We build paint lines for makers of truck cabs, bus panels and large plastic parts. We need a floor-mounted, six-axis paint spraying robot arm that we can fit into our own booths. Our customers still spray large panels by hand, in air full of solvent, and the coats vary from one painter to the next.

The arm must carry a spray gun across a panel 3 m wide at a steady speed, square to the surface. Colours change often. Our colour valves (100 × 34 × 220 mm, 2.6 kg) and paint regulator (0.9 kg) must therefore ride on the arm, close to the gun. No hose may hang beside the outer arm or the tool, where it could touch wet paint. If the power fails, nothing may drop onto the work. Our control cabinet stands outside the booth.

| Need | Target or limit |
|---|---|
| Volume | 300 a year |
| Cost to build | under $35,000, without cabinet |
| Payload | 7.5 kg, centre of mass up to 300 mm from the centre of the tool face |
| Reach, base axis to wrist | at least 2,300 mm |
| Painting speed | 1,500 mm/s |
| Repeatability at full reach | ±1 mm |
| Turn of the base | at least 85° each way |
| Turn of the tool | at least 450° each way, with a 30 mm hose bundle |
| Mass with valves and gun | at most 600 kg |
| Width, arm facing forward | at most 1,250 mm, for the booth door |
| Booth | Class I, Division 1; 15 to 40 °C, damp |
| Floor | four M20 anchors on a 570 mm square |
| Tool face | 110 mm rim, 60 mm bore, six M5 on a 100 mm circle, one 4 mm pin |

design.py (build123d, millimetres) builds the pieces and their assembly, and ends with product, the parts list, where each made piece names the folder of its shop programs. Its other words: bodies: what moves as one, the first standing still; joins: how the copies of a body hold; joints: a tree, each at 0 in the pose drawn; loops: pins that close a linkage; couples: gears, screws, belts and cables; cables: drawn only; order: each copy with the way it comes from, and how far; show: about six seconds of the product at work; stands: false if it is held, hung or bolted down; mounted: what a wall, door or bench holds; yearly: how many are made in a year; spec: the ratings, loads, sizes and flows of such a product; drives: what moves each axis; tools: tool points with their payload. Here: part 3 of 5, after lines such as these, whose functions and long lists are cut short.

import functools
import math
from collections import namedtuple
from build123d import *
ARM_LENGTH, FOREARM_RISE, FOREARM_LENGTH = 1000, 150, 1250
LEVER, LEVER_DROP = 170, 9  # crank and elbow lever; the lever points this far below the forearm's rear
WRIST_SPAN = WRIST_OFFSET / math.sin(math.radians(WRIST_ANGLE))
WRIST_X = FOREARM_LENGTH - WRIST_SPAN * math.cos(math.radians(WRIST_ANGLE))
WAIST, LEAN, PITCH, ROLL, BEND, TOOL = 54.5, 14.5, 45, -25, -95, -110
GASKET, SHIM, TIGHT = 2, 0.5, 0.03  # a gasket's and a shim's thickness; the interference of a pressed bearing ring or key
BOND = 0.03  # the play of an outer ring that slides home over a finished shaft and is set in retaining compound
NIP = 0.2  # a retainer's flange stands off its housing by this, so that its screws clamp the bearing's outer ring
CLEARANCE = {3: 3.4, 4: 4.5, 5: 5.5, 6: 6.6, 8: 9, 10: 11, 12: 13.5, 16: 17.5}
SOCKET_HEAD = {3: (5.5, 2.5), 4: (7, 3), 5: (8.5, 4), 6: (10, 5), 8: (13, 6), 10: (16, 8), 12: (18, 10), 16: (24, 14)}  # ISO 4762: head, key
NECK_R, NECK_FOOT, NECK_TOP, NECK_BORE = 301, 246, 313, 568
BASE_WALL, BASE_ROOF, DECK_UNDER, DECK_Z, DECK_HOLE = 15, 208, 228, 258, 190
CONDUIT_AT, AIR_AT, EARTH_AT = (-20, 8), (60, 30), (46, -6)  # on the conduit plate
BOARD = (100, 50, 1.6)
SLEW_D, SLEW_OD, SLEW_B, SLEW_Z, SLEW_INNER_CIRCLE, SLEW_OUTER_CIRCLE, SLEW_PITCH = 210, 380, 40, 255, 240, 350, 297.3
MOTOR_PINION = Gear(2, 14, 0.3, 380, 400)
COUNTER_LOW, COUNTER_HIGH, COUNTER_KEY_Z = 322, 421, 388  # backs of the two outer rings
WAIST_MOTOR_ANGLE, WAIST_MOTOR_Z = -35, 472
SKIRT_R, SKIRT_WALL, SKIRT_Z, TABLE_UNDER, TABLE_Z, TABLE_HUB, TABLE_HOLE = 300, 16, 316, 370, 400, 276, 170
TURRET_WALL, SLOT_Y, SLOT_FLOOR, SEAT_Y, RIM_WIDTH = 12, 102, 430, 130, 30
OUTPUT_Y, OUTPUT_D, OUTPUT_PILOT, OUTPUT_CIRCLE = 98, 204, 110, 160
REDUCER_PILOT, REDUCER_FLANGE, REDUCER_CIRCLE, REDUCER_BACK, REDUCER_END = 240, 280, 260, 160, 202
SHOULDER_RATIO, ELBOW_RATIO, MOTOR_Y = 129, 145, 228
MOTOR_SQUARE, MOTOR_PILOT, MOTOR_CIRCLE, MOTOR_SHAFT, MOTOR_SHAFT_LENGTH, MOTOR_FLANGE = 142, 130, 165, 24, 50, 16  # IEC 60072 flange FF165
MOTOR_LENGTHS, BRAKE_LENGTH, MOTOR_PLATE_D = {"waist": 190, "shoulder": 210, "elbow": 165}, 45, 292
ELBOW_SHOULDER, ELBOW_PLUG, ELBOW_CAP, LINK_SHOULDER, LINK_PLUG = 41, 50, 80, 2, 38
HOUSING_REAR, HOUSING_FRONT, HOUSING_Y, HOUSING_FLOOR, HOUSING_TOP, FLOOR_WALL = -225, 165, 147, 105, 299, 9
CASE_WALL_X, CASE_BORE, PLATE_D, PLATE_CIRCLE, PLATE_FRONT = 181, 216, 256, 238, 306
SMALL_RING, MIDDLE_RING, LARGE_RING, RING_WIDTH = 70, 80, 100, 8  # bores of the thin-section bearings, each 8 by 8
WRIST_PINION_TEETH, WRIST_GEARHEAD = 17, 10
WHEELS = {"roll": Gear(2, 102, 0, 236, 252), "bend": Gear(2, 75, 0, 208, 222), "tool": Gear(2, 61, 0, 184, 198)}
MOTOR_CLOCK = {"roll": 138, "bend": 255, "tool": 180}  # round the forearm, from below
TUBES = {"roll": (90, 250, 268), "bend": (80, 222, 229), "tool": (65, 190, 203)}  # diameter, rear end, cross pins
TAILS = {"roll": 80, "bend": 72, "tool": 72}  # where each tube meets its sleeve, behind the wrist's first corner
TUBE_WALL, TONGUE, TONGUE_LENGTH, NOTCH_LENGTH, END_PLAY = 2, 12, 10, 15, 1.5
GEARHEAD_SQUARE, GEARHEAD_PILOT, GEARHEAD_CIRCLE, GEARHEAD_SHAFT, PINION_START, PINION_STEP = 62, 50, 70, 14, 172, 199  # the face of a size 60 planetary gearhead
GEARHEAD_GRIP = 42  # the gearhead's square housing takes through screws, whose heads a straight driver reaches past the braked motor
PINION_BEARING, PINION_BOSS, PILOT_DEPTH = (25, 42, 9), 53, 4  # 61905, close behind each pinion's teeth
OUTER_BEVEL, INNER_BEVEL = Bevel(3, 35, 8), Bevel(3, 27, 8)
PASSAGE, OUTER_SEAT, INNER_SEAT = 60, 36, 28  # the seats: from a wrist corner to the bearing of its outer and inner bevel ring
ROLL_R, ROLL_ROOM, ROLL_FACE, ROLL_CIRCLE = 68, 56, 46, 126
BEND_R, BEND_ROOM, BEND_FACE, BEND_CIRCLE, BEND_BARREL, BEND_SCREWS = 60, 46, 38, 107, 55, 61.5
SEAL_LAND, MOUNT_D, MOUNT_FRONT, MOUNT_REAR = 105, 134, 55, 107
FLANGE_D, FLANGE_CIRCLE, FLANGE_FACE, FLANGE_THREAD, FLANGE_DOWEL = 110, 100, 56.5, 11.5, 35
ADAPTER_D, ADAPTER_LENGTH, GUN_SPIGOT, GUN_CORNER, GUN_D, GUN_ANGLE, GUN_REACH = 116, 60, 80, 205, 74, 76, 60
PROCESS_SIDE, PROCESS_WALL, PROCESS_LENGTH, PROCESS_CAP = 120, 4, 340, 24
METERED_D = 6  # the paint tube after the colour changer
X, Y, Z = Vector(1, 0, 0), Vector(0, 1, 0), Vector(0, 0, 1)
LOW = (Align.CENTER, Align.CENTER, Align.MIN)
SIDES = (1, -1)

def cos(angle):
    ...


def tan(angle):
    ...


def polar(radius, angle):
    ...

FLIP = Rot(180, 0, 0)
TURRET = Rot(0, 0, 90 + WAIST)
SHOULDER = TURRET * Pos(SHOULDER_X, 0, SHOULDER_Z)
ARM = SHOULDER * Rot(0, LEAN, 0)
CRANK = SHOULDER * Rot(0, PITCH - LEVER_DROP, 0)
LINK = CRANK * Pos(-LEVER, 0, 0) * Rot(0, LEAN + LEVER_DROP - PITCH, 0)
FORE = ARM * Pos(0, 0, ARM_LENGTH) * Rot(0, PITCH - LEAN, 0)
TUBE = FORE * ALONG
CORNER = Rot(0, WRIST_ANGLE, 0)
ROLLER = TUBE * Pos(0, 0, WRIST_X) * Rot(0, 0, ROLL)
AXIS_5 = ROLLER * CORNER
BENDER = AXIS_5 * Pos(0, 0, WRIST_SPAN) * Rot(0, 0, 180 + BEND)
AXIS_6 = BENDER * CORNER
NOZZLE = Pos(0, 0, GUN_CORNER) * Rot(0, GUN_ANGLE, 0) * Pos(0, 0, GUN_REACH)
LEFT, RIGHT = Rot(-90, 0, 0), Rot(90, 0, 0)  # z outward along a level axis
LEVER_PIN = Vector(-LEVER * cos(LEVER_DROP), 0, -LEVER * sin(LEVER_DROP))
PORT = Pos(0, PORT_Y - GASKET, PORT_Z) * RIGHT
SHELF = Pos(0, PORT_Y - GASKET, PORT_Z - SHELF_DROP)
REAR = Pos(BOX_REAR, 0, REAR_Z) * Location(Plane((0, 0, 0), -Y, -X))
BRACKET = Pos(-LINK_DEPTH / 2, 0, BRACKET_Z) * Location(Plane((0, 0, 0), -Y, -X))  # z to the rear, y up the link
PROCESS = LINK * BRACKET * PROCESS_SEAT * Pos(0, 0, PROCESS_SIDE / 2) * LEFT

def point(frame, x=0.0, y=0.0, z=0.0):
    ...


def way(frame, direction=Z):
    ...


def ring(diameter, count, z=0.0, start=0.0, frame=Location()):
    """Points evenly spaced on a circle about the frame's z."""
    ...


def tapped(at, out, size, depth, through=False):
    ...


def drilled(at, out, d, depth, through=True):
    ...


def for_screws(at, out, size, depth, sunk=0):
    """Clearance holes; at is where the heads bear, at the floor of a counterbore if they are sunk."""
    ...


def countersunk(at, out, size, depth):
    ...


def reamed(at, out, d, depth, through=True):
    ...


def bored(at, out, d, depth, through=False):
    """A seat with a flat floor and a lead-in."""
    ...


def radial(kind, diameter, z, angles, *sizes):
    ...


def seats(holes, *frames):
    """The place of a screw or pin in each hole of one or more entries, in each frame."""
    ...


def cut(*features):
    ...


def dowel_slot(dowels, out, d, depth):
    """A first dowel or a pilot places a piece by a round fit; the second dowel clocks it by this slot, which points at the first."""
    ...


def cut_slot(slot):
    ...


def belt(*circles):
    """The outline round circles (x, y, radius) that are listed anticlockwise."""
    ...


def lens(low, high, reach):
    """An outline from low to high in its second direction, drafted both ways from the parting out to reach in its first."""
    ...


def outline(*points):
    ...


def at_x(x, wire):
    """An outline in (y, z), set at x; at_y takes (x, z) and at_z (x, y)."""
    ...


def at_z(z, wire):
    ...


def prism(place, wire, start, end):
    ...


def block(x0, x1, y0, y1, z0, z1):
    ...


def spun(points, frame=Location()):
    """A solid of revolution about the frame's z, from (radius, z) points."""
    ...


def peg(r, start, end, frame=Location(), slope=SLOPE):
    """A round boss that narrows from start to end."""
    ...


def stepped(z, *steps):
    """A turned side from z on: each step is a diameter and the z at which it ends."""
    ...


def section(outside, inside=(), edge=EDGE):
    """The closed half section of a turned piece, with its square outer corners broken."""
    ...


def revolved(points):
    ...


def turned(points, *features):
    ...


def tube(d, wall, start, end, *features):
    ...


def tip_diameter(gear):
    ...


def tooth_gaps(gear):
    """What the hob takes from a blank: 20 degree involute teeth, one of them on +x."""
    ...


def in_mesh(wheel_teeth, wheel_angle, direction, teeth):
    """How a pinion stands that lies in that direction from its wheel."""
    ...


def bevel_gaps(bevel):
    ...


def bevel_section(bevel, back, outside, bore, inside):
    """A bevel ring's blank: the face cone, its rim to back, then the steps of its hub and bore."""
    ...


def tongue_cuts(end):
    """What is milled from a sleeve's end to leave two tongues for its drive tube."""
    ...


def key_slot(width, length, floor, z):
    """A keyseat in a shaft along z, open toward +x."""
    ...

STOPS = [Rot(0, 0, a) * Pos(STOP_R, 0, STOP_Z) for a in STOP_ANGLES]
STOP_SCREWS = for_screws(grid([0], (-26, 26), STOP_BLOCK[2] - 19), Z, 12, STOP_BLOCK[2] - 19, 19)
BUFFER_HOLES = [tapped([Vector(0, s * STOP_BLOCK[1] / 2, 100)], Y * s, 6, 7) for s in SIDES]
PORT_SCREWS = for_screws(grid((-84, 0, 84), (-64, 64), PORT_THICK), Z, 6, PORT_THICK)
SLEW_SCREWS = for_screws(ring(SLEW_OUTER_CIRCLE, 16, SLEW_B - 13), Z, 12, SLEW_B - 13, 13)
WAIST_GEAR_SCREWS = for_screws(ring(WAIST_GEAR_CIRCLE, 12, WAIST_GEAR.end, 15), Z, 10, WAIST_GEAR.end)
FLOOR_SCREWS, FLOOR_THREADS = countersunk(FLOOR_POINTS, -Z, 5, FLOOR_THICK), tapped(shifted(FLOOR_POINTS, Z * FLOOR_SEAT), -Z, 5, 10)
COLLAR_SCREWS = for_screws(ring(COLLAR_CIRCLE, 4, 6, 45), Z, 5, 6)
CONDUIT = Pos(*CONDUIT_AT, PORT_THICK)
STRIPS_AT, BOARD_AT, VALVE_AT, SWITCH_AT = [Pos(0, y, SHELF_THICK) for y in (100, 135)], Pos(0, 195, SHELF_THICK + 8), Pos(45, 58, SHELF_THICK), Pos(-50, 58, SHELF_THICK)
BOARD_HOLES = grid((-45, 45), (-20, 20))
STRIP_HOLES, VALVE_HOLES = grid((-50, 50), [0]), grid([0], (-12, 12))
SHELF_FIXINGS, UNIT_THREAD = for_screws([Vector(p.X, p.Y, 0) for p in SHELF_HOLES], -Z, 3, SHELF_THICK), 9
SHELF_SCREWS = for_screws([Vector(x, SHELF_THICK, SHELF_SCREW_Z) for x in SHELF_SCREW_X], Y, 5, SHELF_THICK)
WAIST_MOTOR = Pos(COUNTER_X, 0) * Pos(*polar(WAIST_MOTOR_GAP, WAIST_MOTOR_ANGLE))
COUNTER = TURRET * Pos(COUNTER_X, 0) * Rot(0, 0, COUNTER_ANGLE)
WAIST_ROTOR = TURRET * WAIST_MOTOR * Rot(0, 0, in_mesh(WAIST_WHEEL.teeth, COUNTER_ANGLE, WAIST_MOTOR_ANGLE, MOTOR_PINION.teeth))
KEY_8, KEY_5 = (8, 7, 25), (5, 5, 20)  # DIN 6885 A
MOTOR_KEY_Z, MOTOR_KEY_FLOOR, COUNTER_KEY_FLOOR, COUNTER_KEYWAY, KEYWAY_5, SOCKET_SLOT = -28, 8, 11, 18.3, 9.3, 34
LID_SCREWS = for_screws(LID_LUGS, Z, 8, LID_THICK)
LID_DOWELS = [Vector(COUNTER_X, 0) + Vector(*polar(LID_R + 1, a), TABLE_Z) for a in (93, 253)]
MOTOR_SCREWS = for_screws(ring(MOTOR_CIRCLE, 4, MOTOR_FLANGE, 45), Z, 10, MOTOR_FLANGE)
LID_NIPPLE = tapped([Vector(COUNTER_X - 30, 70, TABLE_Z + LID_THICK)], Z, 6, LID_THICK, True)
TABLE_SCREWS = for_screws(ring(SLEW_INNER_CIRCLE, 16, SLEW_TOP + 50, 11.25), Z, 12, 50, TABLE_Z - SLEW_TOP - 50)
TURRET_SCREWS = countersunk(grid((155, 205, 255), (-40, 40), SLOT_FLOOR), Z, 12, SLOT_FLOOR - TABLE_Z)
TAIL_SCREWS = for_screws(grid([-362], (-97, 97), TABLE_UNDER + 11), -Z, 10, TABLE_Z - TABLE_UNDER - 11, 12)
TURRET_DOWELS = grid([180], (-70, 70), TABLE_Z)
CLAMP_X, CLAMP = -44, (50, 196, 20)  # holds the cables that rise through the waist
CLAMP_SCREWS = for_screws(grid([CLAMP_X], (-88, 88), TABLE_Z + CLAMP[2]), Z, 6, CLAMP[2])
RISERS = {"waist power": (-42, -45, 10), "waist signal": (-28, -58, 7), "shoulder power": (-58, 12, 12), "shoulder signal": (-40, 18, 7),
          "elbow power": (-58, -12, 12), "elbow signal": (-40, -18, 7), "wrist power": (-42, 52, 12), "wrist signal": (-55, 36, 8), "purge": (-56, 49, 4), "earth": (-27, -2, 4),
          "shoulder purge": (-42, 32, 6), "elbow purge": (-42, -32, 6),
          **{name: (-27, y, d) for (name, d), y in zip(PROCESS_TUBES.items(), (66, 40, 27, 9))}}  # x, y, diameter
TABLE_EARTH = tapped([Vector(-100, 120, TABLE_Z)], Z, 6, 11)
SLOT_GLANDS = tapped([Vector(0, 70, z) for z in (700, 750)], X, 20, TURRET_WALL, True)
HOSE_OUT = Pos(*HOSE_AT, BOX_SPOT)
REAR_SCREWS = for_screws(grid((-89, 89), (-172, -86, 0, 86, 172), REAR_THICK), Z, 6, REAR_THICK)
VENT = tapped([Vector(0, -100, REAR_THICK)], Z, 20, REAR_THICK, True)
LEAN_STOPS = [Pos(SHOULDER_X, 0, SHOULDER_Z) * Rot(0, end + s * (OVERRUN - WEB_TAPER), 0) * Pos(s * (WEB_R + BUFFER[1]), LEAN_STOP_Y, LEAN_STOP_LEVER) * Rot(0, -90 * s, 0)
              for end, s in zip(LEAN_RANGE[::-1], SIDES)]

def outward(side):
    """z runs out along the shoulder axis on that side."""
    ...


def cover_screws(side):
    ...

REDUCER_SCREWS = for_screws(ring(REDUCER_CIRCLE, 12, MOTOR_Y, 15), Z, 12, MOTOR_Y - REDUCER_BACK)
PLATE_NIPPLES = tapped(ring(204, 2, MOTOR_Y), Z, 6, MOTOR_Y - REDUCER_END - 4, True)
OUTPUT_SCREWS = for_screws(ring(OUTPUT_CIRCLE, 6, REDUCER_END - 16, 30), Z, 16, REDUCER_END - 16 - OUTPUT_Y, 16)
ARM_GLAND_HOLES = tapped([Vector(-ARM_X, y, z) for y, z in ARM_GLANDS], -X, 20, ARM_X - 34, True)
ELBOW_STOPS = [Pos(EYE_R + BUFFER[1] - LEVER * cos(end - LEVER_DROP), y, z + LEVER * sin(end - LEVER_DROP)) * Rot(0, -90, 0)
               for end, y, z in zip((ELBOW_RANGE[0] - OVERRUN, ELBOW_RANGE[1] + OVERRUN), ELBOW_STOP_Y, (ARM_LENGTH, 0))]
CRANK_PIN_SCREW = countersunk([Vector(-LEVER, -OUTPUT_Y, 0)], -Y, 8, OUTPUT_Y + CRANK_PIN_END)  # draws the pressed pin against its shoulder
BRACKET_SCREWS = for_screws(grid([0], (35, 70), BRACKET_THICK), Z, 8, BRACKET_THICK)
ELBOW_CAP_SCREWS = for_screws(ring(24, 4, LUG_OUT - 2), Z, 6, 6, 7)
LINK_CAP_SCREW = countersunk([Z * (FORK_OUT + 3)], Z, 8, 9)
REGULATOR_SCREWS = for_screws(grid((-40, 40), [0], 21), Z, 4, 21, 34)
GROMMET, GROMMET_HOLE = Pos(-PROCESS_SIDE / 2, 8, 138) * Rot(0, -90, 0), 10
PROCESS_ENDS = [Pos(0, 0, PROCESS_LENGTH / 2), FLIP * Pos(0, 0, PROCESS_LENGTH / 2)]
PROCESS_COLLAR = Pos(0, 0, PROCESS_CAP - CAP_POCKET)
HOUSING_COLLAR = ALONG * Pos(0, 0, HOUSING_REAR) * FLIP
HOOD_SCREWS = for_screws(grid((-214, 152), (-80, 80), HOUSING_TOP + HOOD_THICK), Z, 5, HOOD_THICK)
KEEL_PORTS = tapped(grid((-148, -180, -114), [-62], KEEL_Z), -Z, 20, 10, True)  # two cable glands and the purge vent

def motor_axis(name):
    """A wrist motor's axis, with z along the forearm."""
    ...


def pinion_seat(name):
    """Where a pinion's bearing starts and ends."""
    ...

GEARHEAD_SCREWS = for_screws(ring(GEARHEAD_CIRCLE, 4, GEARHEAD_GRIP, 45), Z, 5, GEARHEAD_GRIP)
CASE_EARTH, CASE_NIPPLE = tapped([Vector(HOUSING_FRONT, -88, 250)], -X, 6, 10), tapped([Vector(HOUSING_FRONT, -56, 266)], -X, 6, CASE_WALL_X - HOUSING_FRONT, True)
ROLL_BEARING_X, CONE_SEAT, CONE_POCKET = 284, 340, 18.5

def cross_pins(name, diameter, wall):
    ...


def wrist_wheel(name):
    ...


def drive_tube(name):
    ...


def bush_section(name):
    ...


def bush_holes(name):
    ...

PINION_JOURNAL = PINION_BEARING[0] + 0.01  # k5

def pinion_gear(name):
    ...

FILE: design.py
def pinion_section(name):
    gear, (start, end) = pinion_gear(name), pinion_seat(name)
    neck = stepped(PINION_START, (PINION_BEARING[0] - 0.6, start - 3)) if start > PINION_START else []
    inside = [(GEARHEAD_SHAFT, PINION_STEP)] + ([(19, gear.end)] if gear.end > PINION_STEP else [])
    return section([*neck, *stepped(start, (PINION_JOURNAL, end), (28, gear.start), (tip_diameter(gear), gear.end))], stepped(PINION_START, *inside))


def wrist_pinion(name):
    with BuildPart() as pinion:
        add(revolved(pinion_section(name)))
        add(tooth_gaps(pinion_gear(name)), mode=Mode.SUBTRACT)
        add(block(0, KEYWAY_5, -KEY_5[0] / 2, KEY_5[0] / 2, PINION_START, PINION_STEP), mode=Mode.SUBTRACT)
    return pinion.part


def make_roll_wheel():
    return wrist_wheel("roll")


def make_roll_pinion():
    return wrist_pinion("roll")


def make_roll_tube():
    return drive_tube("roll")


def make_roll_bush():
    return turned(bush_section("roll"), *bush_holes("roll"))


def make_bend_wheel():
    return wrist_wheel("bend")


def make_bend_pinion():
    return wrist_pinion("bend")


def make_bend_tube():
    return drive_tube("bend")


def make_bend_bush():
    return turned(bush_section("bend"), *bush_holes("bend"))


def make_tool_wheel():
    return wrist_wheel("tool")


def make_tool_pinion():
    return wrist_pinion("tool")


def make_tool_tube():
    return drive_tube("tool")


def make_tool_bush():
    return turned(bush_section("tool"), *bush_holes("tool"))


# ================================================================ wrist: z is the distance from the corner that each ring belongs to
RING_END, SMALL_OD, MIDDLE_OD, LARGE_OD = OUTER_SEAT + RING_WIDTH, SMALL_RING + 2 * RING_WIDTH, MIDDLE_RING + 2 * RING_WIDTH, LARGE_RING + 2 * RING_WIDTH
IDLER_SEAT, DOG, BEND_TAIL, HUB_END = 37, 4, 66, INNER_SEAT + RING_WIDTH + 6
MOUNT_SEAT = MOUNT_FRONT + 7
# A shim takes up the end play of the roll bearing's inner ring at its snap ring, and of the bend bearing's at the bend housing's nose
RING_GROOVE = (LARGE_RING - 3, MOUNT_SEAT + RING_WIDTH + SHIM, MOUNT_SEAT + RING_WIDTH + SHIM + 1.5)
ROLL_HUB = section(stepped(RING_END, (LARGE_OD - 0.09, ROLL_FACE), (2 * ROLL_R, MOUNT_FRONT - 1), (SEAL_LAND, MOUNT_SEAT), (LARGE_RING + TIGHT, MOUNT_SEAT + 13), (TUBES["roll"][0] + 2, TAILS["roll"] + TONGUE_LENGTH)),
                   stepped(RING_END, (LARGE_RING + 11, RING_END + 3), (TUBES["bend"][0] + 4, TAILS["roll"] + TONGUE_LENGTH)))
ROLL_SCREWS = for_screws(ring(ROLL_CIRCLE, 6, ROLL_FACE + 3.5, 30), Z, 4, 3.5, 4.5)
BEND_RETAINER = section(stepped(RING_END, (LARGE_OD - 0.09, ROLL_FACE + NIP), (2 * ROLL_R, BEND_BARREL - 1)), stepped(RING_END, (LARGE_RING + 11, BEND_BARREL - 6), (SEAL_LAND + 10, BEND_BARREL - 1)))
FLANGE_BACK, FLANGE_LAND = FLANGE_FACE - FLANGE_THREAD, MIDDLE_RING + 5
TOOL_RETAINER = section(stepped(INNER_SEAT + RING_WIDTH, (MIDDLE_OD - 0.04, BEND_FACE + NIP), (2 * BEND_R, FLANGE_BACK - 1)), stepped(INNER_SEAT + RING_WIDTH, (MIDDLE_RING + 11, FLANGE_BACK - 5), (FLANGE_LAND + 10, FLANGE_BACK - 1)))
TOOL_RETAINER_SCREWS = countersunk(ring(BEND_CIRCLE, 6, FLANGE_BACK - 1, 30), Z, 4, FLANGE_BACK - 1 - BEND_FACE)
TOOL_FLANGE = section(stepped(INNER_SEAT + RING_WIDTH, (FLANGE_LAND, FLANGE_BACK), (FLANGE_D, FLANGE_FACE)), stepped(INNER_SEAT + RING_WIDTH, (MIDDLE_RING + 0.03, HUB_END + 0.3), (PASSAGE, FLANGE_FACE)))
FLANGE_SCREWS = for_screws(ring(70.5, 6, FLANGE_FACE - 5), Z, 4, FLANGE_FACE - 5 - HUB_END, 5)
FLANGE_PIN = [Vector(FLANGE_DOWEL, FLANGE_DOWEL, FLANGE_FACE)]
FLANGE_HOLES = [FLANGE_SCREWS, tapped(ring(FLANGE_CIRCLE, 6, FLANGE_FACE), Z, 5, FLANGE_THREAD, True), reamed(FLANGE_PIN, Z, 4, FLANGE_THREAD)]
BEND_CLOCK = (45, 135, 225, 315)
BEVELS = {  # teeth, blank, holes
    "bend drive": (OUTER_BEVEL, bevel_section(OUTER_BEVEL, OUTER_SEAT - 3, [(LARGE_RING + 4, OUTER_SEAT), (LARGE_RING + TIGHT, RING_END), (TUBES["bend"][0], TAILS["bend"] + TONGUE_LENGTH)], SMALL_OD + BOND,
                                              [(SMALL_OD + BOND, OUTER_SEAT), (SMALL_RING + 12, OUTER_SEAT + 2), (SMALL_RING, TAILS["bend"] + TONGUE_LENGTH)]), []),
    "bend": (OUTER_BEVEL, bevel_section(OUTER_BEVEL, OUTER_SEAT - 3, [(LARGE_RING + 4, OUTER_SEAT), (LARGE_RING, BEND_TAIL)], SMALL_OD + BOND,
                                        [(SMALL_OD + BOND, IDLER_SEAT + RING_WIDTH), (SMALL_RING + 12, WRIST_SPAN - IDLER_SEAT - RING_WIDTH), (SMALL_OD + BOND, BEND_TAIL)]),
             radial(tapped, LARGE_RING, BEND_SCREWS, BEND_CLOCK, 4, 7.2, True)),
    "tool drive": (INNER_BEVEL, bevel_section(INNER_BEVEL, INNER_SEAT - 2, [(SMALL_RING + 4, INNER_SEAT), (SMALL_RING + TIGHT, OUTER_SEAT), (TUBES["tool"][0] + 2, TAILS["tool"] + TONGUE_LENGTH)], PASSAGE,
                                              [(PASSAGE, TAILS["tool"] + TONGUE_LENGTH)]), []),
    "idler": (INNER_BEVEL, bevel_section(INNER_BEVEL, INNER_SEAT - 2, [(SMALL_RING + 4, IDLER_SEAT), (SMALL_RING + TIGHT, (WRIST_SPAN + DOG) / 2 - 0.1)], PASSAGE, [(PASSAGE, (WRIST_SPAN + DOG) / 2 - 0.1)]), []),
    "tool": (INNER_BEVEL, bevel_section(INNER_BEVEL, INNER_SEAT, [(MIDDLE_RING, HUB_END)], PASSAGE, [(PASSAGE, HUB_END)]), [tapped([Vector(p.X, p.Y, HUB_END) for p in FLANGE_SCREWS.at], Z, 4, 8)]),
}


def bevel_ring(name, *cuts):
    teeth, blank, holes = BEVELS[name]
    with BuildPart() as bevel:
        add(revolved(blank))
        add([*bevel_gaps(teeth), *cuts], mode=Mode.SUBTRACT)
        cut(*holes)
    return bevel.part


def make_bend_drive_bevel():
    return bevel_ring("bend drive", *tongue_cuts(TAILS["bend"]))


def make_bend_bevel():
    return bevel_ring("bend")


def make_tool_drive_bevel():
    return bevel_ring("tool drive", *tongue_cuts(TAILS["tool"]))


def make_idler_bevel():
    """Two of these, back to back, interlock with their quarter dogs."""
    return bevel_ring("idler", *[block(s * 0.02, -s * 50, -s * 0.02, s * 50, (WRIST_SPAN - DOG) / 2, WRIST_SPAN) for s in SIDES])


def make_tool_bevel():
    return bevel_ring("tool")


def make_roll_hub():
    with BuildPart() as hub:
        add(revolved(ROLL_HUB))
        add([tube(LARGE_RING + 2, 2.5, *RING_GROOVE[1:]), *tongue_cuts(TAILS["roll"])], mode=Mode.SUBTRACT)
        cut(ROLL_SCREWS)
    return hub.part


def make_bend_retainer():
    return turned(BEND_RETAINER, ROLL_SCREWS)


def make_tool_retainer():
    return turned(TOOL_RETAINER, TOOL_RETAINER_SCREWS)


def make_tool_flange():
    return turned(TOOL_FLANGE, *FLANGE_HOLES)


def drafted_end(body, start, end, reach):
    """A body along z that lies on its side in the mould: its ends fall away from the parting at y = 0."""
    return body & prism(at_x, lens(start, end, reach), -reach, reach)


def elbow(r, ball, entry, leave):
    """A ball on a wrist corner, with a barrel back along the axis that comes in and one along the axis that leaves."""
    with BuildPart() as body:
        Sphere(ball, rotation=(90, 0, 205))
        add([peg(ball + 9, min(end - 2, 0.8 * ball), ball + 9, frame) for end, frame in ((entry, FLIP), (leave, CORNER))], mode=Mode.SUBTRACT)
        for radius, end, frame in ((r, entry, FLIP), (r - 0.2, leave, CORNER)):
            add(drafted_end(peg(radius, 6, end + 5, slope=0), 0, end, r + 2).moved(frame))
    return body.part


def roll_end(frame):
    return [bored([point(frame, z=ROLL_FACE)], way(frame), LARGE_OD, ROLL_FACE - OUTER_SEAT), tapped(ring(ROLL_CIRCLE, 6, ROLL_FACE, 30, frame), way(frame), 4, 10)]


def roll_housing_outside():
    return elbow(ROLL_R, ROLL_R + 1.5, ROLL_FACE + 2, ROLL_FACE + 2)


def roll_housing_room(past=10):
    return elbow(ROLL_ROOM, ROLL_ROOM + 5, ROLL_FACE + past, ROLL_FACE + past)


def make_roll_housing():
    with BuildPart() as housing:
        add(roll_housing_outside())
        add(roll_housing_room(), mode=Mode.SUBTRACT)
        add([peg(80, ROLL_FACE, ROLL_FACE + 8, end) for end in (FLIP, CORNER)], mode=Mode.SUBTRACT)
        cut(*roll_end(FLIP), *roll_end(CORNER))
    return housing.part


BEND_NOSE, BEND_SHOULDER = WRIST_SPAN - RING_END - SHIM, WRIST_SPAN - BEND_BARREL
BEND_ENTRY = [bored([-Z * BEND_NOSE], -Z, LARGE_RING + 0.03, BEND_TAIL + 0.5 - RING_END - SHIM)]
BEND_LEAVE = [bored([point(CORNER, z=BEND_FACE)], way(CORNER), MIDDLE_OD, BEND_FACE - INNER_SEAT), tapped(ring(BEND_CIRCLE, 6, BEND_FACE, 30, CORNER), way(CORNER), 4, 8)]
BEND_RADIAL = radial(countersunk, 2 * BEND_R, BEND_SCREWS - WRIST_SPAN, BEND_CLOCK, 4, 10.2)


def bend_housing_outside():
    return elbow(BEND_R, BEND_R + 1.5, BEND_NOSE + 2, BEND_FACE + 2)


def bend_housing_room(past=10):
    return elbow(BEND_ROOM, BEND_ROOM + 6, BEND_NOSE + past, BEND_FACE + past)


def make_bend_housing():
    with BuildPart() as housing:
        add(bend_housing_outside())
        add(bend_housing_room(), mode=Mode.SUBTRACT)
        add(spun([(0, BEND_NOSE), (SEAL_LAND / 2, BEND_NOSE), (SEAL_LAND / 2, BEND_SHOULDER), (66, BEND_SHOULDER), (66, 70), (0, 70)], FLIP), mode=Mode.SUBTRACT)
        add(peg(66, BEND_FACE, BEND_FACE + 8, CORNER), mode=Mode.SUBTRACT)
        cut(*BEND_ENTRY, *BEND_LEAVE, *BEND_RADIAL)
    return housing.part


# ================================================================ applicator: z is the distance from the tool flange
ADAPTER = section(stepped(-3, (ADAPTER_D, ADAPTER_LENGTH)), stepped(-3, (FLANGE_D + 0.05, 0), (PASSAGE, ADAPTER_LENGTH - 26), (GUN_SPIGOT + 0.05, ADAPTER_LENGTH)))
ADAPTER_SCREWS = for_screws(ring(FLANGE_CIRCLE, 6, 40), Z, 5, 40, ADAPTER_LENGTH - 40)
GUN_CLOCK, GUN_SCREW_Z, GUN_BALL = (30, 150, 270), ADAPTER_LENGTH - 13, GUN_D / 2 + 2
ADAPTER_RADIAL = radial(countersunk, ADAPTER_D, GUN_SCREW_Z, GUN_CLOCK, 5, 18.2)
ADAPTER_SLOT = dowel_slot([Vector(), FLANGE_PIN[0] - Z * FLANGE_FACE], -Z, 4, 7)  # the flange's rim centres the adapter
GUN_RADIAL = radial(tapped, GUN_SPIGOT, GUN_SCREW_Z, GUN_CLOCK, 5, 10.3, True)
GUN_THREAD = tapped([NOZZLE.position], way(NOZZLE), 36, 22, True)
GUN_KNEE = Pos(0, 0, GUN_CORNER) * Rot(0, GUN_ANGLE, 0)


def make_applicator_adapter():
    with BuildPart() as adapter:
        add(revolved(ADAPTER))
        cut(ADAPTER_SCREWS, *ADAPTER_RADIAL)
        cut_slot(ADAPTER_SLOT)
    return adapter.part


@functools.cache
def gun_outside():
    low, r = ADAPTER_LENGTH - 25 - 2, ADAPTER_D / 2 - 2
    with BuildPart() as neck:
        taper = [(GUN_SPIGOT / 2 + 2, ADAPTER_LENGTH - 9), (r, ADAPTER_LENGTH - 2), (r, ADAPTER_LENGTH + 6), (GUN_D / 2, GUN_CORNER - 4), (0, GUN_CORNER - 4)]
        add(drafted_end(spun([(0, low - 5), (GUN_SPIGOT / 2 + 2, low - 5), *taper]), low, GUN_CORNER, r + 2))
        with Locations((0, 0, GUN_CORNER)):
            Sphere(GUN_BALL, rotation=(0, 128, 0))
        add(drafted_end(peg(GUN_D / 2 - 1, 4, GUN_REACH + 6), 0, GUN_REACH + 2, GUN_D / 2).moved(GUN_KNEE))
    return neck.part


@functools.cache
def gun_room():
    with BuildPart() as room:
        add(spun([(0, 15), (PASSAGE / 2, 15), (PASSAGE / 2, ADAPTER_LENGTH + 8), (46, ADAPTER_LENGTH + 20), (GUN_D / 2 - 7, GUN_CORNER - 4), (0, GUN_CORNER - 4)]))
        with Locations((0, 0, GUN_CORNER)):
            Sphere(GUN_BALL - 7, rotation=(0, 128, 0))
        add(spun([(0, 4), (GUN_D / 2 - 9, 4), (GUN_D / 2 - 9, GUN_REACH - 22), (14, GUN_REACH - 18), (14, GUN_REACH + 12), (0, GUN_REACH + 12)], GUN_KNEE))
    return room.part


def make_applicator_neck():
    low = ADAPTER_LENGTH - 25
    with BuildPart() as neck:
        add(gun_outside())
        add(gun_room(), mode=Mode.SUBTRACT)
        add(spun([(0, low), (GUN_SPIGOT / 2, low), (GUN_SPIGOT / 2, ADAPTER_LENGTH), (70, ADAPTER_LENGTH), (70, 0), (0, 0)]), mode=Mode.SUBTRACT)
        add(peg(50, 0, 8, NOZZLE), mode=Mode.SUBTRACT)
        cut(*GUN_RADIAL, GUN_THREAD)
    return neck.part


# ================================================================ bought parts
def hexagon(across, start, end):
    return prism(at_z, outline(*[polar(across / 2 / cos(30), 60 * k) for k in range(6)]), start, end)


def shank(d, length):
    tip = min(0.6, 0.12 * d)
    return [(0, -length), (d / 2 - tip, -length), (d / 2, tip - length)]


@functools.cache
def socket_screw(d, length):
    """ISO 4762."""
    head, key = SOCKET_HEAD[d]
    return spun([*shank(d, length), (d / 2, 0), (head / 2, 0), (head / 2, 0.9 * d), (0.45 * head, d), (0, d)]) - hexagon(key, 0.45 * d, d)


@functools.cache
def countersunk_screw(d, length):
    """ISO 10642."""
    return spun([*shank(d, length), (d / 2, -0.62 * d), (1.12 * d, 0), (0, 0)]) - hexagon({4: 2.5, 5: 3, 8: 5, 12: 8}[d], -0.44 * d, 0)


@functools.cache
def button_screw(d, length):
    """ISO 7380."""
    return spun([*shank(d, length), (d / 2, 0), (0.95 * d, 0), (0.95 * d, 0.08 * d), (0.86 * d, 0.22 * d), (0.38 * d, 0.55 * d), (0, 0.55 * d)]) - hexagon(0.6 * d, 0.15 * d, d)


def dowel(d, length):
    """ISO 2338."""
    return revolved(section(stepped(0, (d, length)), edge=0.1 * d))


def nut(d, across, height):
    return hexagon(across, 0, height) - peg(d / 2, 0, height, slope=0)


def washer(bore, d, thick):
    return tube(d, (d - bore) / 2, 0, thick)


def key(width, height, length):
    """DIN 6885 A, lying on x = 0 along z."""
    return prism(at_x, belt((0, -(length - width) / 2, width / 2), (0, (length - width) / 2, width / 2)), 0, height)

def lip_seal(d, od, width):
    """The air side is at z = 0."""
    r, h = d / 2, (od - d) / 2
    shape = [(0.93, 0), (1, 0.1), (1, 0.9), (0.93, 1), (0.72, 1), (0.72, 0.28), (0.3, 0.28), (0.36, 0.8), (0.23, 0.95), (0, 0.72), (0.2, 0.28), (0.22, 0)]
    return revolved([(r + a * h, b * width) for a, b in shape])


def ball_outer(bore, od, width):
    with BuildPart() as outer:
        with BuildSketch(Plane.XZ):
            Polygon(*section(stepped(0, (od, width)), stepped(0, ((bore + od) / 2 + 2.4, width)), 0.32), align=None)
            with Locations(((bore + od) / 4, width / 2)):
                Circle(2.03, mode=Mode.SUBTRACT)
        revolve(axis=Axis.Z)
    return outer.part


def ball_inner(bore, od, width):
    """The row of balls is drawn as one bead on this ring."""
    with BuildPart() as inner:
        with BuildSketch(Plane.XZ):
            Polygon(*section(stepped(0, ((bore + od) / 2 - 2.4, width)), stepped(0, (bore, width)), 0.32), align=None)
            with Locations(((bore + od) / 4, width / 2)):
                Circle(2)
        revolve(axis=Axis.Z)
    return inner.part


def taper_cup(bore, od, width, cup):
    """Its back is at z = 0."""
    race = od / 2 - 0.42 * (od - bore) / 2
    return revolved([(race, 0), (od / 2 - 1, 0), (od / 2, 1), (od / 2, cup), (race + cup * tan(14), cup)])


def taper_cone(bore, od, width, cup):
    """Its back is at z = width; the rollers are drawn as one row."""
    race = od / 2 - 0.42 * (od - bore) / 2 - 0.03
    return revolved([(bore / 2, 0), (bore / 2 + 2, 0), (bore / 2 + 2, 2.5), (race + 2.5 * tan(14), 2.5), (race + (width - 3) * tan(14), width - 3), (bore / 2 + 6, width - 2), (bore / 2 + 6, width),
                     (bore / 2 + 1, width), (bore / 2, width - 1)])


def slew_track(gap):
    p, h, c = SLEW_PITCH / 2, 11.3, SLEW_B / 2
    return [(p + gap, 0), (p + gap, c - h), (p + h + max(gap, 0) / 5, c), (p + gap, c + h), (p + gap, SLEW_B)]


SLEW_THREADS = tapped(ring(SLEW_INNER_CIRCLE, 16, SLEW_B, 11.25), Z, 12, SLEW_B, True)


def make_waist_bearing_outer_ring():
    return turned([*slew_track(0.25), (SLEW_OD / 2 - 2, SLEW_B), (SLEW_OD / 2, SLEW_B - 2), (SLEW_OD / 2, 2), (SLEW_OD / 2 - 2, 0)], SLEW_SCREWS)


def make_waist_bearing_inner_ring():
    return turned([*slew_track(-0.25), (SLEW_D / 2 + 2, SLEW_B), (SLEW_D / 2, SLEW_B - 2), (SLEW_D / 2, 2), (SLEW_D / 2 + 2, 0)], SLEW_THREADS)


def make_waist_seal():
    r, z = NECK_BORE / 2, NECK_TOP - 6
    return revolved([(r + 1, z), (r + 8, z), (r + 8, z + 5), (r + 4, z + 5), (r + 8, SKIRT_Z), (r + 6, SKIRT_Z), (r + 1, z + 5)])


# The cycloidal reducer: z is the distance from the arm's middle plane
SEAL_GROOVE_Z = REDUCER_BACK + 14


def make_reducer_case():
    r = REDUCER_PILOT / 2
    outside = [*stepped(SLOT_Y, (REDUCER_PILOT - 0.04, SEAT_Y), (REDUCER_FLANGE, REDUCER_BACK), (REDUCER_PILOT, SEAL_GROOVE_Z - 2), (2 * (r - 2.4), SEAL_GROOVE_Z + 2), (REDUCER_PILOT, REDUCER_END))]
    inside = stepped(SLOT_Y, (OUTPUT_D + 0.06, 116), (OUTPUT_D + 16.06, 190), (OUTPUT_D + 0.06, REDUCER_END))
    return turned(section(outside, inside), drilled(ring(REDUCER_CIRCLE, 12, REDUCER_BACK, 15), Z, CLEARANCE[12], REDUCER_BACK - SEAT_Y))


def make_reducer_output():
    outside = stepped(OUTPUT_Y - 4, (OUTPUT_PILOT - 0.04, OUTPUT_Y), (OUTPUT_D, 116.03), (OUTPUT_D + 16, 189.97), (OUTPUT_D, REDUCER_END))
    return turned(section(outside, [(0, OUTPUT_Y - 4), (0, 136), *stepped(136, (26.1, 170), (44, REDUCER_END))]), OUTPUT_SCREWS)


def make_reducer_input_gear():
    end = MOTOR_Y - MOTOR_SHAFT_LENGTH
    with BuildPart() as gear:
        add(revolved(section(stepped(140, (26, 172), (40, MOTOR_Y - 8)), stepped(140, (11, 147), (CLEARANCE[6], end), (MOTOR_SHAFT, MOTOR_Y - 8)))))
        add(block(0, 15.3, -KEY_8[0] / 2, KEY_8[0] / 2, end, MOTOR_Y), mode=Mode.SUBTRACT)
    return gear.part


def make_reducer_o_ring():
    return Solid.make_torus(REDUCER_PILOT / 2 - 0.9, 1.5)


# The servo motors: the flange's face is z = 0, the shaft points down
def servo_body(square, corner, start, end):
    return prism(at_z, outline(*[point(Rot(0, 0, a), square / 2, s * (square / 2 - corner)) for a in (0, 90, 180, 270) for s in (-1, 1)]), start, end)


def encoder_screws(z):
    return for_screws(ring(72, 4, z + 6, 45), Z, 4, 6)


def encoder_threads(z):
    return tapped(ring(72, 4, z, 45), Z, 4, 8)


def motor_tail(axis):
    """Where the encoder sits; the shoulder's and the elbow's motor have a brake before it."""
    return MOTOR_LENGTHS[axis] + BRAKE_LENGTH * (axis != "waist")


def main_motor(axis):
    length, tail = MOTOR_LENGTHS[axis], motor_tail(axis)
    with BuildPart() as motor:
        add([servo_body(MOTOR_SQUARE, 12, 0, MOTOR_FLANGE), servo_body(MOTOR_SQUARE, 42, MOTOR_FLANGE, tail), peg(MOTOR_PILOT / 2 - 0.02, -4, 0, slope=0)])
        add(block(70, 92, -32, 32, length - 60, length - 10))  # power and brake socket
        bore = stepped(-4, (30.04, 24), (81, length - 24), *([(20.04, length - 6), (128, tail - 14)] if tail > length else []), (20.04, tail))
        add(spun([(0, -4), *bore, (0, tail)]), mode=Mode.SUBTRACT)
        cut(MOTOR_SCREWS, encoder_threads(tail))
    return motor.part


def make_motor_brake():
    return tube(128, 43, 2, BRAKE_LENGTH - 14)


MOTOR_DRAW = tapped([-Z * MOTOR_SHAFT_LENGTH], -Z, 6, 18)


def main_rotor(axis):
    length, tail = MOTOR_LENGTHS[axis], motor_tail(axis)
    disc = [(20, length - 4), (120, length + 1.8)] if tail > length else []
    with BuildPart() as rotor:
        add(revolved(section(stepped(-MOTOR_SHAFT_LENGTH, (MOTOR_SHAFT, -6), (30, 24.03), (80, length - 24.03), *disc, (20, tail + 12)))))
        add(key_slot(KEY_8[0] - TIGHT, KEY_8[2], MOTOR_KEY_FLOOR, MOTOR_KEY_Z), mode=Mode.SUBTRACT)  # DIN 6885 keyseat, P9
        cut(MOTOR_DRAW)
    return rotor.part


def make_encoder():
    with BuildPart() as encoder:
        add([peg(42, 0, 6, slope=0), peg(31, 6, 42, slope=0.03), block(25, 44, -11, 11, 14, 36)])
        add(peg(10.5, 0, 14, slope=0), mode=Mode.SUBTRACT)
        cut(encoder_screws(0))
    return encoder.part


WRIST_MOTOR_LENGTH, GEARHEAD_KEY_Z = 215, HOUSING_FRONT - PINION_START - 14
WRIST_BRAKE_D, WRIST_BRAKE_LENGTH, WRIST_DISC_D, WRIST_DISC_THICK, WRIST_BRAKE_GAP = 54, 34, 48, 3, 0.2  # a spring-applied brake between each wrist motor and its encoder, drawn released
WRIST_TAIL = WRIST_MOTOR_LENGTH + WRIST_BRAKE_LENGTH
WRIST_DISC_Z, WRIST_BRAKE_END = WRIST_MOTOR_LENGTH + 2, WRIST_TAIL - 8
GEARHEAD_END = PINION_STEP - 0.5 - HOUSING_FRONT
GEARHEAD_DRAW = tapped([-Z * GEARHEAD_END], -Z, 6, 13)


def make_wrist_motor():
    with BuildPart() as motor:
        add([peg(GEARHEAD_PILOT / 2 - 0.02, 0.5 - PILOT_DEPTH, 0, slope=0), servo_body(GEARHEAD_SQUARE, 3, 0, GEARHEAD_GRIP), peg(30, GEARHEAD_GRIP, 75, slope=0), servo_body(GEARHEAD_SQUARE, 19, 75, WRIST_TAIL)])
        add(block(-40, -29, -12, 12, 175, 205))  # power and brake socket
        add(spun([(0, -4), *stepped(-4, (17.04, 14), (44, 64), (12.04, 90), (31, 190), (8.04, WRIST_MOTOR_LENGTH), (WRIST_BRAKE_D, WRIST_BRAKE_END), (8.04, WRIST_TAIL)), (0, WRIST_TAIL)]), mode=Mode.SUBTRACT)
        cut(GEARHEAD_SCREWS)
    return motor.part


def make_wrist_motor_brake():
    return tube(WRIST_BRAKE_D, 20, WRIST_DISC_Z + WRIST_DISC_THICK + WRIST_BRAKE_GAP, WRIST_BRAKE_END)


def make_wrist_motor_shaft():
    disc = [(8, WRIST_DISC_Z), (WRIST_DISC_D, WRIST_DISC_Z + WRIST_DISC_THICK)]
    with BuildPart() as shaft:
        add(revolved(section(stepped(-GEARHEAD_END, (GEARHEAD_SHAFT, HOUSING_FRONT - PINION_START), (17, 14.03), (43, 63.97), (12, 91), (30, 189), *disc, (8, WRIST_TAIL + 8)))))
        add(key_slot(KEY_5[0], KEY_5[2], 4, GEARHEAD_KEY_Z), mode=Mode.SUBTRACT)
        cut(GEARHEAD_DRAW)
    return shaft.part


def make_wrist_encoder():
    with BuildPart() as encoder:
        add([peg(29, WRIST_TAIL, WRIST_TAIL + 32, slope=0.05), block(-10, 10, -10, 10, WRIST_TAIL + 32, WRIST_TAIL + 44)])
        add(peg(4.5, WRIST_TAIL, WRIST_TAIL + 10, slope=0), mode=Mode.SUBTRACT)
    return encoder.part


def fitting(thread, screwed, across, body, length, bore):
    """A threaded fitting: its hexagon sits on z = 0."""
    with BuildPart() as part:
        add([peg(thread / 2, -screwed, 0, slope=0), hexagon(across, 0, min(8, length / 3)), revolved(section(stepped(0, (body, length)), edge=body / 8))])
        add(peg(bore / 2, -screwed, length, slope=0), mode=Mode.SUBTRACT)
    return part.part


GLAND = (20, 10, 24, 22, 26, 12.5)
TWIN_WAYS = {name: (y, RISERS[name][2]) for name, y in (("wrist signal", -2.5), ("purge", 4.5))}  # y, diameter


def make_twin_gland():
    """Its sealing insert has one hole for the wrist's signal cable and one for the purge tube"""
    _, screwed, _, _, length, bore = GLAND
    with BuildPart() as gland:
        add([fitting(*GLAND), peg(bore / 2, -screwed, length, slope=0)])
        cut(*[drilled([Vector(0, y, length)], Z, d, screwed + length) for y, d in TWIN_WAYS.values()])
    return gland.part


ANCHOR_WASHER, ANCHOR_NUT, ANCHOR_STUD, EARTH_WASHER = (21, 37, 3), (20, 30, 18), (20, 75), (6.4, 11, 0.7)
# Screws with a short grip sit on conical, serrated washers to NF E 25-511, drawn pressed flat: bore, outside, thickness
SHEET_WASHER, PINION_WASHER, COUNTER_WASHER = (5.3, 10, 1), (6.4, 18, 1.4), (8.4, 16, 1.4)
ELBOW_SHIM, LINK_SHIM = (31, 39.5, SHIM), (9, 29.5, SHIM)
LUG_SHIM, WRIST_SHIM = (ELBOW_PLUG + 0.5, ELBOW_CAP - 1, SHIM), (LARGE_RING + 0.2, SEAL_LAND - 0.5, SHIM)


def make_anchor_stud():
    """Bonded into the floor; only what stands above it is drawn"""
    d, height = ANCHOR_STUD
    return revolved([(0, 0), (d / 2, 0), (d / 2, height - 2), (d / 2 - 2, height), (0, height)])


def make_cable_clamp():
    """A split clamp, drawn closed and in one piece"""
    with BuildPart() as clamp:
        with BuildSketch(Plane.XY.offset(TABLE_Z)):
            with Locations((CLAMP_X, 0)):
                RectangleRounded(*CLAMP[:2], 12)
        extrude(amount=CLAMP[2])
        cut(CLAMP_SCREWS, *[drilled([Vector(x, y, TABLE_Z + CLAMP[2])], Z, d, CLAMP[2]) for x, y, d in RISERS.values()])
    return clamp.part


def sealing_insert(ways, d):
    """Drawn as it is before the collar squeezes it."""
    return turned(section(stepped(-4, (d, 10)), edge=2), *[drilled([Vector(x, y, 10)], Z, hole, 14) for x, y, hole in ways.values()])


def make_grommet():
    return revolved(section(stepped(-PROCESS_WALL - 1.5, (GROMMET_HOLE + 3, -PROCESS_WALL), (GROMMET_HOLE, 0), (GROMMET_HOLE + 3, 1.5)), stepped(-PROCESS_WALL - 1.5, (METERED_D + 1, 1.5))))


def make_earth_lug():
    with BuildPart() as lug:
        add(prism(at_z, belt((0, 0, 6), (0, -16, 3)), 0, 1))
        Cylinder(3.2, 4, mode=Mode.SUBTRACT)
        add(peg(3, -20, -10, Pos(0, 0, 3) * LEFT, 0))
    return lug.part


def make_retaining_ring():
    return washer(RING_GROOVE[0], SEAL_LAND, 1.45) - block(0, SEAL_LAND, -4, 4, 0, 2)


def stud_buffer(d, height, thread, stud):
    return revolved(section(stepped(-stud, (thread, 0), (d, height)), edge=0.6))


def make_eye_bolt():
    with BuildPart() as bolt:
        add(spun([*shank(16, 27), (8, 0), (17.5, 0), (17.5, 5.4), (4, 12), (0, 12)]))
        with Locations(Location((0, 0, 30.5), (90, 0, 0))):
            Torus(24.5, 7)
    return bolt.part


def mounted_block(size, holes):
    """A small unit that two M3 screws hold from below."""
    with BuildPart() as unit:
        Box(*size, align=LOW)
        cut(tapped(holes, -Z, 3, UNIT_THREAD))
    return unit.part


def make_terminal_strip():
    with BuildPart() as strip:
        add(mounted_block((116, 22, 14), STRIP_HOLES))
        with Locations((0, 0, 14)):
            with GridLocations(9, 12, 12, 2):
                Cylinder(3, 6, align=LOW)
    return strip.part


def make_purge_valve():
    return mounted_block((34, 40, 42), VALVE_HOLES) + peg(14, 42, 74, slope=0)


def make_pressure_switch():
    return mounted_block((30, 36, 18), VALVE_HOLES) + peg(15, 18, 50, slope=0)


def make_board_standoff():
    return nut(3, 5.5, 8)


MANIFOLD_THREADS = tapped([Vector(0, PROCESS_SIDE / 2 - PROCESS_WALL, z) for z in (-90, 90)], Y, 8, 18)


def make_colour_changer():
    with BuildPart() as changer:
        add(block(-24, 24, 22, PROCESS_SIDE / 2 - PROCESS_WALL, -110, 110))
        add([peg(13, 24, 50, Pos(0, 38, z) * Rot(0, 90 * s, 0), 0) for z in (-75, -25, 25, 75) for s in SIDES])
        cut(MANIFOLD_THREADS)
    return changer.part


def make_paint_regulator():
    with BuildPart() as regulator:
        with BuildSketch():
            RectangleRounded(115, 72, 6)
        extrude(amount=55)
        add(peg(9, 57, 72, Pos(0, 0, 28) * Rot(0, 90, 0), 0))
        cut(REGULATOR_SCREWS)
    return regulator.part


def make_spray_head():
    return revolved(section(stepped(-16, (36, 0), (70, 6), (88, 70))[:-1] + [(44, 60), (38, 84), *stepped(84, (62, 118), (30, 130))], stepped(-16, (20, 40), (4, 130)), 1))


def make_air_cap():
    return revolved(section(stepped(118, (44, 165)), stepped(118, (30, 130), (4, 165)), 3))


# ================================================================ places
UPPER_EYE = Pos(0, 0, ARM_LENGTH)
WRIST = TUBE * Pos(0, 0, WRIST_X) * FLIP  # z back along the forearm, from the wrist's first corner
HUB = ROLLER * FLIP
OUTER_PHASE, INNER_PHASE = 180 / OUTER_BEVEL.teeth, 180 / INNER_BEVEL.teeth
TURNS = {"roll": ROLL, "bend": ROLL + 180 + BEND + OUTER_PHASE, "tool": ROLL + 180 + BEND + TOOL + 2 * INNER_PHASE}
DRIVE = {name: TUBE * Rot(0, 0, turn) for name, turn in TURNS.items()}
SLEEVE = {name: frame * Pos(0, 0, WRIST_X) * FLIP for name, frame in DRIVE.items()}
BEND_BEVEL = AXIS_5 * Rot(0, 0, 180 + BEND)
IDLERS = [AXIS_5 * Rot(0, 0, 180 + BEND + TOOL + INNER_PHASE), BENDER * Rot(0, 0, TOOL + INNER_PHASE) * FLIP]
PINIONS = {name: TUBE * motor_axis(name) * Rot(0, 0, in_mesh(WHEELS[name].teeth, TURNS[name], MOTOR_CLOCK[name], WRIST_PINION_TEETH)) for name in WHEELS}
GEARHEADS = [TUBE * motor_axis(name) * Pos(0, 0, HOUSING_FRONT) * FLIP for name in WHEELS]
GEARHEAD_SHAFTS = [frame * Pos(0, 0, HOUSING_FRONT) * FLIP for frame in PINIONS.values()]
REDUCERS = [SHOULDER * outward(side) for side in SIDES]
OUTPUTS = [ARM * LEFT, CRANK * RIGHT * Rot(0, 0, 30)]
INPUTS = [frame * Rot(0, 0, 180) for frame in REDUCERS]
ARM_MOTORS = [frame * Pos(0, 0, MOTOR_Y) for frame in INPUTS]
WAIST_STATOR, WAIST_SHAFT = TURRET * WAIST_MOTOR * Pos(0, 0, WAIST_MOTOR_Z), WAIST_ROTOR * Pos(0, 0, WAIST_MOTOR_Z)
STATORS = dict(zip(MOTOR_LENGTHS, (WAIST_STATOR, *ARM_MOTORS)))
ENCODERS = [frame * Pos(0, 0, motor_tail(axis)) for axis, frame in STATORS.items()]
PINION_BEARINGS = [frame * Pos(0, 0, pinion_seat(name)[0]) for name, frame in PINIONS.items()]
ELBOW_ENDS = [FORE * outward(side) for side in SIDES]
LEVER_ENDS = [FORE * Pos(LEVER_PIN) * outward(side) for side in SIDES]
CRANK_END = CRANK * Pos(-LEVER, 0, 0) * LEFT
LINK_EYES = [LINK * eye * outward(side) for eye in (Location(), UPPER_EYE) for side in SIDES]
COUNTER_BEARINGS = [COUNTER * Pos(0, 0, COUNTER_LOW), COUNTER * Pos(0, 0, COUNTER_HIGH) * FLIP]
LARGE_BEARINGS = [TUBE * Pos(0, 0, WHEELS["roll"].start), TUBE * Pos(0, 0, ROLL_BEARING_X), HUB * Pos(0, 0, MOUNT_SEAT), HUB * Pos(0, 0, OUTER_SEAT), AXIS_5 * Pos(0, 0, OUTER_SEAT)]
MIDDLE_BEARINGS = [TUBE * Pos(0, 0, CASE_WALL_X - RING_WIDTH), TUBE * Pos(0, 0, WHEELS["bend"].start), AXIS_6 * Pos(0, 0, INNER_SEAT)]
WRIST_SHIMS = [frame * Pos(0, 0, RING_WIDTH) for frame in (LARGE_BEARINGS[2], LARGE_BEARINGS[4])]
SMALL_BEARINGS = [HUB * Pos(0, 0, INNER_SEAT), *[frame * Pos(0, 0, IDLER_SEAT) for frame in IDLERS]]
PROCESS_CAPS = [PROCESS * end for end in PROCESS_ENDS]
COLLARS = [PORT * CONDUIT, TURRET * HOSE_OUT, *[cap * PROCESS_COLLAR for cap in PROCESS_CAPS], FORE * HOUSING_COLLAR]
GLANDS = [*seats(SLOT_GLANDS, TURRET), *seats(ARM_GLAND_HOLES, ARM), *seats(KEEL_PORTS, FORE)[:2]]
POWER_GLANDS, TWIN_GLANDS = GLANDS[::2], [Location(Plane(place.position, way(TURRET, Y).cross(way(place)), way(place))) for place in GLANDS[1::2]]
NIPPLES = [*seats(LID_NIPPLE, TURRET), *seats(PLATE_NIPPLES, *REDUCERS), *seats(CASE_NIPPLE, FORE)]
BUFFERS = [seats(holes, stop)[0] for holes, stop in zip(BUFFER_HOLES[::-1], STOPS)]
LEAN_BUFFERS, ELBOW_BUFFERS = [TURRET * stop for stop in LEAN_STOPS], [ARM * stop for stop in ELBOW_STOPS]
REAR_PLATE = TURRET * REAR * Pos(0, 0, GASKET)
VENTS = [*seats(VENT, REAR_PLATE), seats(KEEL_PORTS, FORE)[2]]
EARTHS = [PORT * Pos(*EARTH_AT) * FLIP, TURRET * Pos(TABLE_EARTH.at[0]) * Rot(0, 0, 90), FORE * Location(Plane(CASE_EARTH.at[0], -Y, -X))]
SHELF_SEATS, HOOD_SEATS, COUNTER_SEAT = seats(SHELF_SCREWS, SHELF), seats(HOOD_SCREWS, FORE), COUNTER * Pos(0, 0, COUNTER_HIGH + 4)
STANDOFFS = [SHELF * BOARD_AT * Pos(p.X, p.Y, -8) for p in BOARD_HOLES]


def raised(places, by):
    return [place * Pos(0, 0, by) for place in places]


def wheel_dowels(name, length):
    return "ISO2338", 5, length, raised(seats(cross_pins(name, TUBES[name][0] - 2 * TUBE_WALL, 0), DRIVE[name]), 0.1)


FASTENERS = {  # standard, diameter, length, places
    "Floor screw": ("ISO10642", 5, 16, seats(FLOOR_SCREWS)),
    "Earth screw": ("ISO4762", 6, 10, raised(EARTHS, 1 + EARTH_WASHER[2])),
    "Stop screw": ("ISO4762", 12, 120, seats(STOP_SCREWS, *STOPS)),
    "Waist bearing screw": ("ISO4762", 12, 50, seats(SLEW_SCREWS, Pos(0, 0, SLEW_Z))),
    "Waist gear screw": ("ISO4762", 10, 55, seats(WAIST_GEAR_SCREWS, Pos(0, 0, DECK_Z))),
    "Conduit plate screw": ("ISO4762", 6, 20, seats(PORT_SCREWS, PORT)),
    "Conduit collar screw": ("ISO4762", 5, 12, seats(COLLAR_SCREWS, COLLARS[0])),
    "Shelf screw": ("ISO4762", 5, 12, raised(SHELF_SEATS, SHEET_WASHER[2])),
    "Terminal screw": ("ISO4762", 3, 10, seats(SHELF_FIXINGS, SHELF)[:-len(BOARD_HOLES)]),
    "Standoff screw": ("ISO4762", 3, 6, seats(SHELF_FIXINGS, SHELF)[-len(BOARD_HOLES):]),
    "Board screw": ("ISO4762", 3, 5, raised(STANDOFFS, 8 + BOARD[2])),
    "Turntable screw": ("ISO4762", 12, 80, seats(TABLE_SCREWS, TURRET)),
    "Clamp screw": ("ISO4762", 6, 30, seats(CLAMP_SCREWS, TURRET)),
    "Countershaft screw": ("ISO4762", 8, 16, raised([COUNTER_SEAT], COUNTER_WASHER[2])),
    "Lid dowel": ("ISO2338", 6, 20, [TURRET * Pos(p - Z * 9) for p in LID_DOWELS]),
    "Lid screw": ("ISO4762", 8, 30, seats(LID_SCREWS, TURRET)),
    "Waist pinion screw": ("ISO4762", 6, 50, [WAIST_ROTOR * Pos(0, 0, MOTOR_PINION.start + 7) * FLIP]),
    "Waist motor screw": ("ISO4762", 10, 35, seats(MOTOR_SCREWS, WAIST_STATOR)),
    "Waist encoder screw": ("ISO4762", 4, 12, seats(encoder_screws(0), ENCODERS[0])),
    "Turret dowel": ("ISO2338", 10, 28, [TURRET * Pos(p - Z * 14) for p in TURRET_DOWELS]),
    "Turret screw": ("ISO10642", 12, 55, seats(TURRET_SCREWS, TURRET)),
    "Tail screw": ("ISO4762", 10, 40, seats(TAIL_SCREWS, TURRET)),
    "Rear cover screw": ("ISO4762", 6, 20, seats(REAR_SCREWS, REAR_PLATE)),
    "Turret collar screw": ("ISO4762", 5, 16, seats(COLLAR_SCREWS, COLLARS[1])),
    "Arm hub screw": ("ISO4762", 16, 110, seats(OUTPUT_SCREWS, OUTPUTS[0])),
    "Crank hub screw": ("ISO4762", 16, 110, seats(OUTPUT_SCREWS, OUTPUTS[1])),
    "Reducer screw": ("ISO4762", 12, 120, seats(REDUCER_SCREWS, *REDUCERS)),
    "Input gear screw": ("ISO4762", 6, 45, [frame * Pos(0, 0, 147) * FLIP for frame in INPUTS]),
    "Arm motor screw": ("ISO4762", 10, 35, seats(MOTOR_SCREWS, *ARM_MOTORS)),
    "Arm encoder screw": ("ISO4762", 4, 12, seats(encoder_screws(0), *ENCODERS[1:])),
    "Cover screw": ("ISO4762", 6, 20, seats([cover_screws(side) for side in SIDES], TURRET)),
    "Crank pin screw": ("ISO10642", 8, 25, [*seats(CRANK_PIN_SCREW, CRANK), *seats(LINK_CAP_SCREW, CRANK_END)]),
    "Link shaft screw": ("ISO10642", 8, 25, seats(LINK_CAP_SCREW, *LEVER_ENDS)),
    "Elbow cap screw": ("ISO4762", 6, 20, seats(ELBOW_CAP_SCREWS, *ELBOW_ENDS)),
    "Bracket screw": ("ISO4762", 8, 25, seats(BRACKET_SCREWS, LINK * BRACKET)),
